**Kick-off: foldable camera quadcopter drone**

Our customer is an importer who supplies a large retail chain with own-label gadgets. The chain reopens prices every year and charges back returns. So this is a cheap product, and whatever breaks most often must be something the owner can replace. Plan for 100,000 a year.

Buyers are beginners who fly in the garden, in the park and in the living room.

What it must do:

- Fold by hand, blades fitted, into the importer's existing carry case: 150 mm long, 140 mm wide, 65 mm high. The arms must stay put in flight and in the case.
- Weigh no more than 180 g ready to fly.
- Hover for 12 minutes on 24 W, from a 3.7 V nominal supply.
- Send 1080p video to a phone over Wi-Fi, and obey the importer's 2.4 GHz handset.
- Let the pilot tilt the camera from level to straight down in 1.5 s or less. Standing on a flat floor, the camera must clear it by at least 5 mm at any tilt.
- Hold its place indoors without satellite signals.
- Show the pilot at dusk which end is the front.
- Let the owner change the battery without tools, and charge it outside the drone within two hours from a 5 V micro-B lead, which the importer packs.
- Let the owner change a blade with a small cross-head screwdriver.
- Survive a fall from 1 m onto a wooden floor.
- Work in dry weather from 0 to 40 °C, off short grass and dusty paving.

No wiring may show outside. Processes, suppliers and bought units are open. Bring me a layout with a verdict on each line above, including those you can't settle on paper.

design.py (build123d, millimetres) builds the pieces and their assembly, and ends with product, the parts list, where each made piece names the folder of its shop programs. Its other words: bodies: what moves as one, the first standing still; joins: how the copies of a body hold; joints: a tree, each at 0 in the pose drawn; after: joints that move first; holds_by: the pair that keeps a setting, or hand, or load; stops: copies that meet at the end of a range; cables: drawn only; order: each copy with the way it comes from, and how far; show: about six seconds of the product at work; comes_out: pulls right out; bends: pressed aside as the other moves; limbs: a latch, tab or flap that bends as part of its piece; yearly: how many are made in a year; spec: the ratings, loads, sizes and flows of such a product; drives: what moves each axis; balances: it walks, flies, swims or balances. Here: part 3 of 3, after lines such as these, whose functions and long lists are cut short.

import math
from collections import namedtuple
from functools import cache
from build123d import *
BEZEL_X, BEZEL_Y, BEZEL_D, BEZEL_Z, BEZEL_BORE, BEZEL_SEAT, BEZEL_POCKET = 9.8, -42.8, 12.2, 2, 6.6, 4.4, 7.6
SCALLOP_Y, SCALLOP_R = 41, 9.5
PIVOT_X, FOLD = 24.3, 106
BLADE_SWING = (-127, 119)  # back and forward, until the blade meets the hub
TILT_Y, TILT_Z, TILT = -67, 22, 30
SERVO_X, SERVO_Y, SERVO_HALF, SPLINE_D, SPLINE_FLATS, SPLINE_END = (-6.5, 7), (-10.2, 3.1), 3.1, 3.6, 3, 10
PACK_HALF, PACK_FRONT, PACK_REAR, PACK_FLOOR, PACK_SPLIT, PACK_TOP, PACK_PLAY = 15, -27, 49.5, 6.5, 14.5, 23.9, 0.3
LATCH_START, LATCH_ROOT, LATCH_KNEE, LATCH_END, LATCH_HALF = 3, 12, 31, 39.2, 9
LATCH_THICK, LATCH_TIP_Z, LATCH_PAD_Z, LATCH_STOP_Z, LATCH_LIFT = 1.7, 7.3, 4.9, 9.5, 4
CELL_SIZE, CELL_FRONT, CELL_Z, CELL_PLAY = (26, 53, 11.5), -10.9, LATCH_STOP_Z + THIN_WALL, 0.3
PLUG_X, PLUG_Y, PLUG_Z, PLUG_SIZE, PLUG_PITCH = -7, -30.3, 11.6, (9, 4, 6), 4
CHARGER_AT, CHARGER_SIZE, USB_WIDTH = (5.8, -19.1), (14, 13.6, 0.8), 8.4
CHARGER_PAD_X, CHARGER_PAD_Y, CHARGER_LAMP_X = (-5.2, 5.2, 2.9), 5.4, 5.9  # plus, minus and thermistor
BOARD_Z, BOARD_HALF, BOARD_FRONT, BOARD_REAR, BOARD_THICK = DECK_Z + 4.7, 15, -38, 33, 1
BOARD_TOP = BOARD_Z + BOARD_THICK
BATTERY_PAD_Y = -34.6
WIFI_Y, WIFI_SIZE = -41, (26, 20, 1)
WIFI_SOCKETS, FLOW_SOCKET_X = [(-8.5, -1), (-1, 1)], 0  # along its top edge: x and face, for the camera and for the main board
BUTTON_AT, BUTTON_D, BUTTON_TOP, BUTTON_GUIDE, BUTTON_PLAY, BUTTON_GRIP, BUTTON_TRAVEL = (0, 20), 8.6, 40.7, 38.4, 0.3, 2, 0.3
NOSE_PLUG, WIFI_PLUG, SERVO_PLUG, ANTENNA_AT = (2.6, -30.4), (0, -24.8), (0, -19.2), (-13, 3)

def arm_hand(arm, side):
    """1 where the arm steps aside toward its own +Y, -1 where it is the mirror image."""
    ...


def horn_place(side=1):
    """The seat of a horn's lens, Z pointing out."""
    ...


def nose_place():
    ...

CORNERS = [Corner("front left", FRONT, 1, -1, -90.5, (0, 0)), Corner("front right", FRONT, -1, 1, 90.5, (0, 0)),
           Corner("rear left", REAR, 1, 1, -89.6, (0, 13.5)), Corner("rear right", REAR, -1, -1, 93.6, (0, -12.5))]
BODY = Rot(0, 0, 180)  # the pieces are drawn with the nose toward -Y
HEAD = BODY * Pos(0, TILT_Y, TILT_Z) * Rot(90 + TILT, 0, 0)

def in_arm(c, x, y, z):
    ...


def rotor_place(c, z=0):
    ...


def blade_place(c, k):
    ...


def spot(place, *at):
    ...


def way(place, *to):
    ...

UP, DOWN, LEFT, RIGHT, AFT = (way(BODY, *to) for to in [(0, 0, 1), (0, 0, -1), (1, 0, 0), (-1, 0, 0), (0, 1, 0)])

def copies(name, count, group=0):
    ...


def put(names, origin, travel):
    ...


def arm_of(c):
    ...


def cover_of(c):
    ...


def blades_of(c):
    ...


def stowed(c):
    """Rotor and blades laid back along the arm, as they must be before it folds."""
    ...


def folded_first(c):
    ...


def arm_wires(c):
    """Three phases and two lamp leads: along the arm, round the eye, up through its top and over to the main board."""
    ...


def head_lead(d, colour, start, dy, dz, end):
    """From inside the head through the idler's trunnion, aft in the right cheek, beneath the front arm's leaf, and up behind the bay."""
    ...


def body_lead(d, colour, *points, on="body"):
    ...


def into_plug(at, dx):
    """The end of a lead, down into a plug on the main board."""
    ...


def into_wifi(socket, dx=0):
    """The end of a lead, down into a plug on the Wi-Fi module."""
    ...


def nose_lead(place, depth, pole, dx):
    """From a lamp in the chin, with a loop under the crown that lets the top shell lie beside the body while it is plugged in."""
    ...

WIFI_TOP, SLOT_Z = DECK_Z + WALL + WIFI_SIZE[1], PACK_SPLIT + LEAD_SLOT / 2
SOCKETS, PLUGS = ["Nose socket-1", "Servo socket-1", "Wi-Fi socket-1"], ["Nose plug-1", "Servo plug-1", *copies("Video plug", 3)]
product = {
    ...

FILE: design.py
    "joints": [
        *({"name": f"{c.name} fold", "type": "hinge", "on": "body", "moves": f"{c.name} arm", "at": spot(in_arm(c, 0, 0, 7.5), 0, 0, 0),
           "axis": DOWN if arm_hand(c.arm, c.side) > 0 else UP, "range": [0, FOLD], "after": folded_first(c),
           "holds_by": [f"Detent leaf-{i + 1}", arm_of(c)]} for i, c in enumerate(CORNERS)),
        *({"name": f"{c.name} rotor", "type": "hinge", "on": f"{c.name} arm", "moves": f"{c.name} rotor", "at": spot(rotor_place(c), 0, 0, 3), "axis": UP} for c in CORNERS),
        *({"name": f"{c.name} blade {k + 1}", "type": "hinge", "on": f"{c.name} rotor", "moves": f"{c.name} blade {k + 1}", "at": spot(blade_place(c, k), 0, 0, 0),
           "axis": UP, "range": [round(c.spin * limit - c.swing[k], 1) for limit in BLADE_SWING][::c.spin], "holds_by": "load"}  # they swing freely; the spin throws them straight
          for c in CORNERS for k in (0, 1)),
        {"name": "camera tilt", "type": "hinge", "on": "body", "moves": "camera", "at": spot(HEAD, 0, 0, 0), "axis": LEFT, "range": [-TILT, 90 - TILT]},
        {"name": "battery", "type": "slide", "on": "body", "moves": "battery", "at": spot(BODY, 0, 0, PACK_SPLIT), "axis": AFT, "range": [0, PACK_REAR - PACK_FRONT],
         "comes_out": True, "after": {"latch": LATCH_LIFT}},
        {"name": "button", "type": "slide", "on": "body", "moves": "button", "at": spot(BODY, *BUTTON_AT, BOARD_TOP), "axis": DOWN, "range": [0, BUTTON_TRAVEL],
         "holds_by": ["Switch plunger-1", "Power switch-1"]},
    ],
    "limbs": [{"name": "latch", "of": "Pack latch-1", "box": [[-SCALLOP_R, LATCH_ROOT + 0.5, 3], [SCALLOP_R, LATCH_END + 0.5, PACK_FLOOR + LATCH_THICK + 0.1]],
               "at": spot(BODY, 0, LATCH_ROOT + 0.5, PACK_FLOOR + LATCH_THICK / 2), "axis": LEFT, "range": [0, LATCH_LIFT]}],  # there it meets the recess's roof
    "stops": [{"joint": f"{c.name} fold", "at": at, "between": [arm_of(c), "Lower shell-1"]} for c in CORNERS for at in (0, FOLD)],
    "bends": [[f"Detent leaf-{i + 1}", arm_of(c)] for i, c in enumerate(CORNERS)],
    "drives": [
        *({"joint": f"{c.name} rotor", "by": [f"Motor stator-{i + 1}", f"Motor bell-{i + 1}"], "rated": 0.005, "peak": 0.009, "speed": 63000} for i, c in enumerate(CORNERS)),
        {"joint": "camera tilt", "by": ["Servo output-1", "Tilt servo-1"], "rated": 0.008, "peak": 0.02, "speed": 90},
    ],
    "balances": True,
    # Rails. PACK: the cell, 3.7 V, 6.5 A in hover and 14 A at full throttle on a full charge, through socket, plug and two 20 AWG leads to the main board.
    #   VBAT: PACK behind the main switch and a 2 milliohm shunt; the flight controller holds the sum to 15 A by the throttle. Switched off, the drone draws about 1 uA.
    #   +3V0: a regulator that takes PACK through a transistor of its own, on the main switch's gate, 0.1 A, for flight controller, inertial sensor, barometer, radio,
    #   current amplifier and the four motor controllers.
    #   AUX: VBAT behind a 1.1 A resettable fuse, 0.5 A. LAMPS: VBAT behind a 0.35 A resettable fuse and a switch, 0.14 A.
    #   USB: 5 V, 1.1 A, to the charge board, which gives the cell 1.2 A while the cell's thermistor reads 0 to 45 C.
    # Motors: one three-phase bridge each on the main board (VBAT, 3 A at full throttle, 4 A while speeding up), three 28 AWG leads through the arm; sensorless, with no
    #   encoder or brake. A blocked one (0.35 ohm, 10 A) shows on the shunt and by its lost back-EMF, and its bridge is shut off.
    # Arm lamps: LAMPS, 25 mA an arm, two leads through the arm. Horn and status lamps: two leads each from the nose socket.
    # Tilt servo: AUX, 0.2 A, and a pulse from the flight controller, three leads through the idler's trunnion.
    # Wi-Fi module: AUX, 0.3 A, and a serial pair; it feeds and reads the main camera by a round lead through the trunnion, and the flow camera by a flat cable.
    # Stop: a command from the handset cuts all four bridges; the power button turns the main switch on and off; pulling the pack cuts everything.
    # The leads of the arms and of the battery plug are soldered from above, into holes in long lands of the main board; the others end in keyed plugs.
    "cables": [
        *(w for c in CORNERS for w in arm_wires(c)),
        *(body_lead(1.5, colour, *((PLUG_X + s * PLUG_PITCH / 2, y, z) for y, z in [
            (PLUG_Y, PLUG_Z + PLUG_SIZE[2]), (PLUG_Y - 1.6, 20.9), (-36, 22.6), (BOARD_FRONT - 1, 26.3), (BOARD_FRONT - 1.6, BOARD_TOP + 1.8), (BOARD_FRONT - 0.9, BOARD_TOP + 4.6),
            (BOARD_FRONT + 1.4, BOARD_TOP + 5.6), (BATTERY_PAD_Y + 0.3, BOARD_TOP + 3.7), (BATTERY_PAD_Y, BOARD_TOP)])) for s, colour in ((1, "red"), (-1, "black"))),
        head_lead(1, "black", [(-3.7, -7.6, 5.3), (-6.2, -7.2, 5), (-7.9, -4.8, 4.1), (-8.4, -2.2, 2.2), (-9.5, -0.8, 0.9)], -0.7, 0,
                  [(-13, -46.4, 37), (-13.4, -47.4, 44), (-13.2, -47.4, 48.4), (-11.9, -46.2, 50.8), (-9.6, -44, 50.7), *into_wifi(0)]),

        *(head_lead(0.5, colour, [(SERVO_X[0], 0.7 * k - 0.7, -0.6), (-8.6, 0.7 * k - 0.7, -0.6)], 0.6, 0.7 * k - 0.7,
                    [(-13.8, -45 + 0.6 * k, 38), (-14.4, -43.6 + 0.6 * k, 45), (-14.4, -40, 48.4 - 0.6 * k), (-10 + k, -31, 45),
                     (SERVO_PLUG[0] - 3 + k, -22, 41.5), *into_plug(SERVO_PLUG, k - 1)])
          for k, colour in enumerate(("brown", "red", "orange"))),
        body_lead(0.3, "amber", (-BEZEL_X, BEZEL_Y, BEZEL_SEAT + 3.5), (-8.5, -44, 14), (-3, -45.2, 24), (FLOW_SOCKET_X, -45.2, 38), (FLOW_SOCKET_X, -45.4, WIFI_TOP + 1.5),
                  (FLOW_SOCKET_X, -43.8, WIFI_TOP + 3.2), (FLOW_SOCKET_X, WIFI_Y - 1.2, WIFI_TOP + 1.8), (FLOW_SOCKET_X, WIFI_Y - 1, WIFI_TOP)),
        *(body_lead(0.5, colour, *into_wifi(1, k - 1.5)[::-1], (k - 2.5, -37, 50), (k - 2, -31, 46.5), *into_plug(WIFI_PLUG, k - 1.5))
          for k, colour in enumerate(("red", "black", "white", "green"))),
        *(nose_lead(place, depth, pole, 2 * side + pole / 2) for side, place, depth in ((1, horn_place(1), 9.1), (0, nose_place(), 9), (-1, horn_place(-1), 9.1)) for pole in (1, -1)),
        body_lead(0.6, "white", (*ANTENNA_AT, BOARD_TOP), (ANTENNA_AT[0], ANTENNA_AT[1] - 1, 35), (ANTENNA_AT[0] + 1, ANTENNA_AT[1] - 8, 40),
                  (ANTENNA_AT[0] + 2, ANTENNA_AT[1] - 24, 43)),  # radio antenna, free at its end
        body_lead(0.6, "white", (10, WIFI_Y + 0.5, WIFI_TOP - 4), (10, WIFI_Y + 5, WIFI_TOP - 3), (9.3, WIFI_Y + 14, WIFI_TOP - 2),
                  (8.5, WIFI_Y + 31, WIFI_TOP - 2)),  # Wi-Fi antenna, likewise
        *(body_lead(1.5, colour, *((PLUG_X + s * PLUG_PITCH / 2, y, z) for y, z in [(PACK_FRONT + 7.1, PLUG_Z + 3), (-16.5, PLUG_Z + 3.5), (-13, SLOT_Z), (CELL_FRONT, SLOT_Z)]), on="battery")
          for s, colour in ((1, "red"), (-1, "black"))),
        *(body_lead(d, colour, *((CHARGER_AT[0] + x, y, z) for y, z in [(CHARGER_AT[1] + CHARGER_PAD_Y, PLUG_Z + CHARGER_SIZE[2]), (CHARGER_AT[1] + CHARGER_PAD_Y + 0.2, PACK_SPLIT),
                                                                        (CELL_FRONT - 1.4, SLOT_Z), (CELL_FRONT, SLOT_Z + 0.3)]), on="battery")
          for x, d, colour in zip(CHARGER_PAD_X, (0.7, 0.7, 0.5), ("red", "black", "white"))),  # the white one is the thermistor's
    ],
    "order": [
        *({"group": f"{c.name} cover", "steps": [{"put": [cover_of(c)]}, put(f"Arm window-{k}", UP, 10), put(f"Lamp board-{k}", UP, 10)]} for k, c in enumerate(CORNERS, 1)),
        *({"group": f"{c.name} arm", "steps": [
            {"put": [arm_of(c)]}, put([f"Motor stator-{i + 1}", f"Motor bell-{i + 1}"], UP, 15), put(copies("Motor screw, nylon patch", 3, i), DOWN, 15),
            put(f"Lead sleeve-{i + 1}", DOWN, 10), put(f"@{c.name} cover", DOWN, 12), put(copies("Cover screw", 4, i), DOWN, 40)]}
          for i, c in enumerate(CORNERS)),
        {"group": "face", "steps": [
            {"put": ["Head frame-1"]}, put(["Lower panel-1", "Upper panel-1"], way(HEAD, 0, 0, 1), 8), put(copies("Lens cover", 2), way(HEAD, 0, 0, 1), 8),
            put("Main camera-1", way(HEAD, 0, 0, -1), 12)]},
        {"group": "camera", "steps": [
            {"put": ["Head shell-1"]}, put(["Tilt servo-1", "Servo output-1"], way(HEAD, 0, 0, 1), 15), put("@face", way(HEAD, 0, 0, 1), 12),
            put(copies("Head screw", 2), way(HEAD, 0, 0, -1), 20), put("Drive bracket-1", LEFT, 12), put("Servo screw-1", LEFT, 22), put("Idler bracket-1", RIGHT, 12)]},
        {"group": "board", "steps": [{"put": ["Main board-1"]}, put(["Power switch-1", "Switch plunger-1"], UP, 8), put(SOCKETS, UP, 8), put("Power button-1", UP, 8)]},
        {"group": "chin", "steps": [
            {"put": ["Chin-1"]}, put("Horn lens-1", way(BODY * horn_place(1), 0, 0, 1), 8), put("Horn lens-2", way(BODY * horn_place(-1), 0, 0, 1), 8),
            *({"put": [f"Horn LED-{k}"], "path": [way(BODY * horn_place(s), 0, 0, -3), way(BODY, 0, 0, 10)]} for k, s in ((1, 1), (2, -1))), put("Status LED-1", UP, 8)]},
        {"group": "top", "steps": [{"put": ["Top shell-1"]}, put("Barometer pad-1", DOWN, 20), put("@chin", DOWN, 15), put(copies("Chin screw", 2), DOWN, 20)]},
        {"group": "pack", "steps": [
            {"put": ["Pack tray-1"]}, put("Pack latch-1", DOWN, 8), put(["Battery cell-1", "Battery socket-1", "Charge board-1"], UP, 15), put("Pack lid-1", UP, 15)]},
        {"put": ["Lower shell-1"]},
        put(["Flow camera-1", "Belly blank-1", "Battery plug-1"], UP, 50),
        put("@camera", UP, 50),
        *(put(f"@{c.name} arm", UP, 50) for c in CORNERS),
        put(copies("Detent leaf", 4), UP, 30),
        put("Deck-1", UP, 40), put(copies("Deck screw", 4), UP, 30),
        put("@board", UP, 30), put(copies("Board screw", 4), UP, 30), put("Wi-Fi module-1", UP, 30), put(PLUGS, UP, 20),
        put("@top", UP, 40), put(copies("Pivot screw", 4), DOWN, 45),
        put(copies("Hub", 4), UP, 12), put([name for c in CORNERS for name in blades_of(c)], UP, 12), put(copies("Hub cap", 4), UP, 12), put(copies("Hub screw, nylon patch", 8), UP, 12),
        put("@pack", AFT, 80),
    ],
    "show": [
        {"light": True, "move": {"camera tilt": -TILT, "rear left blade 2": -13.5, "rear right blade 2": 12.5}, "seconds": 0.6},
        {"move": {"camera tilt": 90 - TILT, **{f"{c.name} rotor": 1080 * c.spin for c in CORNERS}}, "seconds": 1.6, "steady": True},
        {"move": {"camera tilt": -TILT, **{f"{c.name} rotor": 2160 * c.spin for c in CORNERS}}, "seconds": 1.6, "steady": True},
        {"move": {k: v + 2160 * c.spin * k.endswith("rotor") for c in CORNERS for k, v in stowed(c).items()}, "seconds": 0.8},
        {"move": {f"{c.name} fold": FOLD for c in CORNERS[2:]}, "seconds": 0.9},
        {"move": {f"{c.name} fold": FOLD for c in CORNERS[:2]}, "seconds": 0.9},
    ],
    "spec": {"grams": 155,
             "volts": 3.7, "watts": 24, "run_hours": 0.2},
}
